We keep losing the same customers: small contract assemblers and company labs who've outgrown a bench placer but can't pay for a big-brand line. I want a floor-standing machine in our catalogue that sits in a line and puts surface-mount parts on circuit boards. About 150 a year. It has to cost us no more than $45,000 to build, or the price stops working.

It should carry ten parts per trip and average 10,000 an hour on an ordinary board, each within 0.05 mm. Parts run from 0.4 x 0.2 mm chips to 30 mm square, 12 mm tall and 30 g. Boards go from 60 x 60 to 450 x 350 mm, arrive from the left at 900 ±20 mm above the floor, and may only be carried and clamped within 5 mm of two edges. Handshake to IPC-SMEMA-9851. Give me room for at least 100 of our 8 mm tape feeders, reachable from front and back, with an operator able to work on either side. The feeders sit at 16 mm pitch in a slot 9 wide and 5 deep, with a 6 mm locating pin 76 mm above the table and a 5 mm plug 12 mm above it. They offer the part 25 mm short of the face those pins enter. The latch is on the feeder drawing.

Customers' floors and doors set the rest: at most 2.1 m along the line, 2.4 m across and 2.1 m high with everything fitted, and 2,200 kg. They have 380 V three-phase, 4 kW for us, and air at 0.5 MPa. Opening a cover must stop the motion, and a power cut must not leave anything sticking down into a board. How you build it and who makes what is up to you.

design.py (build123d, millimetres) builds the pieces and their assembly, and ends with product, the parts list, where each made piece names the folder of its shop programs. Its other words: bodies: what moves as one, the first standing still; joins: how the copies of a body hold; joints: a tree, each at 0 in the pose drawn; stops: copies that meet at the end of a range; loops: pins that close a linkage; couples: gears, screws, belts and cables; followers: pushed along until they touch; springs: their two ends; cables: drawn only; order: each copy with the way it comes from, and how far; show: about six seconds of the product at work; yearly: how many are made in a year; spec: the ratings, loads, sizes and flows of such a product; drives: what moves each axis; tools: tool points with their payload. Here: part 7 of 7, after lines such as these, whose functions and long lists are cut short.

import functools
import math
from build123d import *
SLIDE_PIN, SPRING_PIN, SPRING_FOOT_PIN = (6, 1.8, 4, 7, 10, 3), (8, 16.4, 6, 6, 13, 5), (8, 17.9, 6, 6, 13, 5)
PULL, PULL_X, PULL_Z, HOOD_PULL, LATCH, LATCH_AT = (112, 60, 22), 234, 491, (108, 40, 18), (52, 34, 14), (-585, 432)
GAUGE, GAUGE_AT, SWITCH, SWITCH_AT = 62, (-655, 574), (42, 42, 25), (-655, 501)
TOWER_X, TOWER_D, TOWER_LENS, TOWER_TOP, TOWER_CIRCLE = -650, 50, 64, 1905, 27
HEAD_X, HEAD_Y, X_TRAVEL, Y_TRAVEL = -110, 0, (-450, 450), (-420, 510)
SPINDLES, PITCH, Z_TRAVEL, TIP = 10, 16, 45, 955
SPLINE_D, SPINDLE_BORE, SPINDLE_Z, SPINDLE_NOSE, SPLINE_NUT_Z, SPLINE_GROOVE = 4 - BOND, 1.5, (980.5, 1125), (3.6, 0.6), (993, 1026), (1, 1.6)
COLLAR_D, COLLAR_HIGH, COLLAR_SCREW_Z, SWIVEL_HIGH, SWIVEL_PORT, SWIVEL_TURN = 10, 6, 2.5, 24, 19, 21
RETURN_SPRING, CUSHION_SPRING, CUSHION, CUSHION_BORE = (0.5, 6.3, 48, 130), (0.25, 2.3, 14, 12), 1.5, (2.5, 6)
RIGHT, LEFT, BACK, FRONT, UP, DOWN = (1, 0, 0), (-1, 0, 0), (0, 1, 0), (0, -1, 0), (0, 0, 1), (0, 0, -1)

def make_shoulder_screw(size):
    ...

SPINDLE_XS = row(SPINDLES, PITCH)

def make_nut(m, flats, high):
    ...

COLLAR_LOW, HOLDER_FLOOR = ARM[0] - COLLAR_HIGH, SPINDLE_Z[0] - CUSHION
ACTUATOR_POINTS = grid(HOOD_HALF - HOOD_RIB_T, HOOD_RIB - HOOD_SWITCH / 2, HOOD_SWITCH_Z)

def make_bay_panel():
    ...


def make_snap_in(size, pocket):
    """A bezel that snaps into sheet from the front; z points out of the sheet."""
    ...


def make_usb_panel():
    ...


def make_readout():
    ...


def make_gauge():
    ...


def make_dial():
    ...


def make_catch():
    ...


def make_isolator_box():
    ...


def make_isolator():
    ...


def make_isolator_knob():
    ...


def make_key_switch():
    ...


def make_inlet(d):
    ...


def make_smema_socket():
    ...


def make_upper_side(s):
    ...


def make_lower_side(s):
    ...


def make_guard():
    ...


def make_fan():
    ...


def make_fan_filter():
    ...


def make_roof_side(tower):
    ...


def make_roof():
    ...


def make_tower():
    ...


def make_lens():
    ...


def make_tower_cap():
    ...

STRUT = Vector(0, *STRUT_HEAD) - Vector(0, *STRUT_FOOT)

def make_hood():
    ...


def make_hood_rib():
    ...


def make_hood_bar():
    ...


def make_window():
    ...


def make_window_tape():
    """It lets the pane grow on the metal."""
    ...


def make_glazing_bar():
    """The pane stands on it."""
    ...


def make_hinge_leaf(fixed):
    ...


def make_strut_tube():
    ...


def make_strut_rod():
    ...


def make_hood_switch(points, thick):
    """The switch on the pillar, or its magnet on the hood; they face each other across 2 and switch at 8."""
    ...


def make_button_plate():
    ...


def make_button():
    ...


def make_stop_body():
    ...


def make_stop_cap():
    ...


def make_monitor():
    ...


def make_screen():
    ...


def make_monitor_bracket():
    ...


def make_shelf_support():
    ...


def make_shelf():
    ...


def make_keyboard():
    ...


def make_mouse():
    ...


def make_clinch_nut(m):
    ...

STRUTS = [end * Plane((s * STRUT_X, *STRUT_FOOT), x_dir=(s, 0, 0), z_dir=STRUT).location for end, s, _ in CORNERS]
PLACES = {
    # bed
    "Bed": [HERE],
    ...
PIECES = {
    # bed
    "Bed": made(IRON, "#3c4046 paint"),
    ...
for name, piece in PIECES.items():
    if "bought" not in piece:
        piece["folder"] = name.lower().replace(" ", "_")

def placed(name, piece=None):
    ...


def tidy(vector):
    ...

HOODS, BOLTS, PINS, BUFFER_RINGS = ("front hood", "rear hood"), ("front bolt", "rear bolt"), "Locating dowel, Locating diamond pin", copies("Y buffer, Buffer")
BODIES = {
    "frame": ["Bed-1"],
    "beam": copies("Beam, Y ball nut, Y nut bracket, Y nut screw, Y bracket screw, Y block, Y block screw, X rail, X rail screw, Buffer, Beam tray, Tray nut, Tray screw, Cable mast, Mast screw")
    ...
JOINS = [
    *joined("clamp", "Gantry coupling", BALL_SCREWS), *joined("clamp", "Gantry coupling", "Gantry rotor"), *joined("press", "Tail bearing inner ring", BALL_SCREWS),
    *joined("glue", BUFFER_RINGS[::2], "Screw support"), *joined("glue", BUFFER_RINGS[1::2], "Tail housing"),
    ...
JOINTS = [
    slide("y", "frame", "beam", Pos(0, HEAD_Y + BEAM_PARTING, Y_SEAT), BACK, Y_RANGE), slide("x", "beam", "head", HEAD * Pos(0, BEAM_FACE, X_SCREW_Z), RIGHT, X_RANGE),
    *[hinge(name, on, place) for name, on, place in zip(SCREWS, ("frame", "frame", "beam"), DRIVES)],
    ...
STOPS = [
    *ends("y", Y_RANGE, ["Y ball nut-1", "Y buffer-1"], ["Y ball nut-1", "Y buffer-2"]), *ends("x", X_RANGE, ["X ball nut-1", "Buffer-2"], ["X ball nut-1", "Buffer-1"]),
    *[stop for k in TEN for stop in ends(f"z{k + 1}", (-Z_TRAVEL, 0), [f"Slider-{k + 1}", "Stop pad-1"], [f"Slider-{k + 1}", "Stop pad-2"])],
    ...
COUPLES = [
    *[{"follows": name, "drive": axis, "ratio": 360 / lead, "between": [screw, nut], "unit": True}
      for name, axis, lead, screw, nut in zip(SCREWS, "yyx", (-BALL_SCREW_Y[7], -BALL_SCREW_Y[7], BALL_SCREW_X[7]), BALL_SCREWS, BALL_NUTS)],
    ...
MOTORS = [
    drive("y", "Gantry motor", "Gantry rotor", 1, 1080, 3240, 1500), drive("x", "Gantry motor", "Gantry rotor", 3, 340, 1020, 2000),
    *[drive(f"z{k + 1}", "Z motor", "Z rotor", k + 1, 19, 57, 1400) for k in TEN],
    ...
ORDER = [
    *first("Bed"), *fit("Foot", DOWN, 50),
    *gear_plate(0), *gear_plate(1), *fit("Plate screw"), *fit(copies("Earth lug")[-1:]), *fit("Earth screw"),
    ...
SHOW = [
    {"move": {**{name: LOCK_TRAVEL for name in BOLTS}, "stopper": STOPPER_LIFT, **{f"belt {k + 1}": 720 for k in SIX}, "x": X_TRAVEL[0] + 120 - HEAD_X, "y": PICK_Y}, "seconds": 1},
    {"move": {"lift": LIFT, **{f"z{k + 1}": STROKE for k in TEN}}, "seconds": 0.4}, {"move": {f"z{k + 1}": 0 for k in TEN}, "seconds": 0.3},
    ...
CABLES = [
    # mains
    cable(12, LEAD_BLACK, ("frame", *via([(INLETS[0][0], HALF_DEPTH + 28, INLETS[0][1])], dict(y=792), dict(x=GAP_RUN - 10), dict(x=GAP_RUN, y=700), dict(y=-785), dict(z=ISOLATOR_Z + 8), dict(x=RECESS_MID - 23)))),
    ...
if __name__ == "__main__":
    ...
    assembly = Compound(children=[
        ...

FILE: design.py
        *placed("Door pull", make_snap_in(LATCH, 11)),  # Door pull
        *placed("Door catch", make_catch()),  # Door catch
        *placed("Catch screw"),  # Catch screw
        *placed("Gauge", make_gauge()),  # Gauge
        *placed("Gauge dial", make_dial()),  # Gauge dial
        *placed("Pressure switch", make_snap_in(SWITCH, 1)),  # Pressure switch
        *placed("Pressure readout", make_readout()),  # Pressure readout
        *placed("Isolator box", make_isolator_box()),  # Isolator box
        *placed("Isolator nut", make_clinch_nut(4)),  # Isolator nut
        *placed("Isolator", make_isolator()),  # Isolator
        *placed("Isolator knob", make_isolator_knob()),  # Isolator knob
        *placed("Isolator screw"),  # Isolator screw
        *placed("Key switch", make_key_switch()),  # Key switch
        *placed("Key switch nut", make_nut(16, 20, 4)),  # Key switch nut
        *placed("Mains gland", make_inlet(25)),  # Mains gland
        *placed("Gland nut", make_nut(25, 32, 6)),  # Gland nut
        *placed("Air inlet", make_inlet(16)),  # Air inlet
        *placed("Air inlet nut", make_nut(16, 20, 4)),  # Air inlet nut
        *placed("SMEMA socket", make_smema_socket()),  # SMEMA socket
        *placed("SMEMA screw"),  # SMEMA screw
        *placed("SMEMA nut", make_nut(3, 5.5, 2.4)),  # SMEMA nut
        *placed("Bay panel", make_bay_panel()),  # Bay panel
        *placed("Panel pull", make_snap_in(PULL, 20)),  # Panel pull
        *placed("Panel screw"),  # Panel screw
        *placed("Left upper side", make_upper_side(-1)),  # Left upper side
        *placed("Right upper side", make_upper_side(1)),  # Right upper side
        *placed("Left lower side", make_lower_side(-1)),  # Left lower side
        *placed("Right lower side", make_lower_side(1)),  # Right lower side
        *placed("Side screw"),  # Side screw
        *placed("Board guard", make_guard()),  # Board guard
        *placed("Guard nut", make_clinch_nut(4)),  # Guard nut
        *placed("Guard screw"),  # Guard screw
        *placed("Fan", make_fan()),  # Fan
        *placed("Fan filter", make_fan_filter()),  # Fan filter
        *placed("Fan screw"),  # Fan screw
        *placed("Left roof", make_roof_side(True)),  # Left roof
        *placed("Right roof", make_roof_side(False)),  # Right roof
        *placed("Middle roof", make_roof()),  # Middle roof
        *placed("Roof screw"),  # Roof screw
        *placed("Signal tower", make_tower()),  # Signal tower
        *placed("Green lamp", make_lens()),  # Green lamp
        *placed("Amber lamp", make_lens()),  # Amber lamp
        *placed("Red lamp", make_lens()),  # Red lamp
        *placed("Tower cap", make_tower_cap()),  # Tower cap
        *placed("Tower nut", make_clinch_nut(4)),  # Tower nut
        *placed("Tower screw"),  # Tower screw
        *placed("Hood", make_hood()),  # Hood
        *placed("Hood rib", make_hood_rib()),  # Hood rib
        *placed("Hood bar", make_hood_bar()),  # Hood bar
        *placed("Switch magnet", make_hood_switch(ACTUATOR_POINTS, 11)),  # Switch magnet
        *placed("Magnet screw"),  # Magnet screw
        *placed("Window tape", make_window_tape()),  # Window tape
        *placed("Window", make_window()),  # Window
        *placed("Glazing bar", make_glazing_bar()),  # Glazing bar
        *placed("Hood pull", make_snap_in(HOOD_PULL, 16)),  # Hood pull
        *placed("Roof hinge leaf", make_hinge_leaf(True)),  # Roof hinge leaf
        *placed("Hood hinge leaf", make_hinge_leaf(False)),  # Hood hinge leaf
        *placed("Roof hinge screw"),  # Roof hinge screw
        *placed("Hood hinge screw"),  # Hood hinge screw
        *placed("Gas spring tube", make_strut_tube()),  # Gas spring tube
        *placed("Gas spring rod", make_strut_rod()),  # Gas spring rod
        *placed("Strut foot pin", make_shoulder_screw(SPRING_FOOT_PIN)),  # Strut foot pin
        *placed("Strut head pin", make_shoulder_screw(SPRING_PIN)),  # Strut head pin
        *placed("Button plate", make_button_plate()),  # Button plate
        *placed("Button plate screw"),  # Button plate screw
        *placed("Button", make_button()),  # Button
        *placed("Stop button", make_stop_body()),  # Stop button
        *placed("Stop button cap", make_stop_cap()),  # Stop button cap
        *placed("Monitor", make_monitor()),  # Monitor
        *placed("Monitor screen", make_screen()),  # Monitor screen
        *placed("Monitor bracket", make_monitor_bracket()),  # Monitor bracket
        *placed("Monitor screw"),  # Monitor screw
        *placed("Shelf support", make_shelf_support()),  # Shelf support
        *placed("Shelf", make_shelf()),  # Shelf
        *placed("Shelf screw"),  # Shelf screw
        *placed("USB panel", make_usb_panel()),  # USB panel
        *placed("Keyboard", make_keyboard()),  # Keyboard
        *placed("Mouse", make_mouse()),  # Mouse
    ])

product = {
    "name": "SMT pick-and-place machine, ten spindles", "yearly": 150, "pieces": PIECES, "bodies": BODIES, "joins": JOINS, "joints": JOINTS, "stops": STOPS, "couples": COUPLES, "drives": MOTORS,
    "loops": [{"between": [f"strut rod {k + 1}", HOODS[k // 2]], "at": tidy((place * Pos(0, 0, STRUT.length)).position), "axis": list(RIGHT)} for k, place in enumerate(STRUTS)],
    "followers": [{"joint": name, "between": [f"Clamp blade-{k + 1}", "Lift table-1"], "toward": -1} for k, name in enumerate(("front blade", "rear blade"))],
    "springs": [{"copy": f"Return spring-{k + 1}", "from": [f"spline nut {k + 1}", [HEAD_X + x, HEAD_Y, SPLINE_NUT_Z[1]]], "to": [f"r{k + 1}", [HEAD_X + x, HEAD_Y, COLLAR_LOW]]} for k, x in enumerate(SPINDLE_XS)]
    + [{"copy": f"Cushion spring-{k + 1}", "from": [f"nozzle {k + 1}", [HEAD_X + x, HEAD_Y, HOLDER_FLOOR]], "to": [f"r{k + 1}", [HEAD_X + x, HEAD_Y, SPINDLE_Z[0] + CUSHION_BORE[1]]]} for k, x in enumerate(SPINDLE_XS)],
    "tools": [{"on": f"Nozzle-{k + 1}", "at": [HEAD_X + x, HEAD_Y, TIP], "payload_kg": 0.03} for k, x in enumerate(SPINDLE_XS)],
    "cables": CABLES, "order": ORDER, "show": SHOW,
    "spec": {"size": [None, None, TOWER_TOP], "grams": 1900000, "volts": 380, "watts": 4000,
             "flows": [{"of": "air", "bar": 0.8, "in": [HEAD_X + SPINDLE_XS[0], HEAD_Y, TIP + 1], "out": tidy((PLACES["Vacuum swivel"][0] * Pos(0, -11, SWIVEL_PORT)).position), "bore": 0.8}]},
}
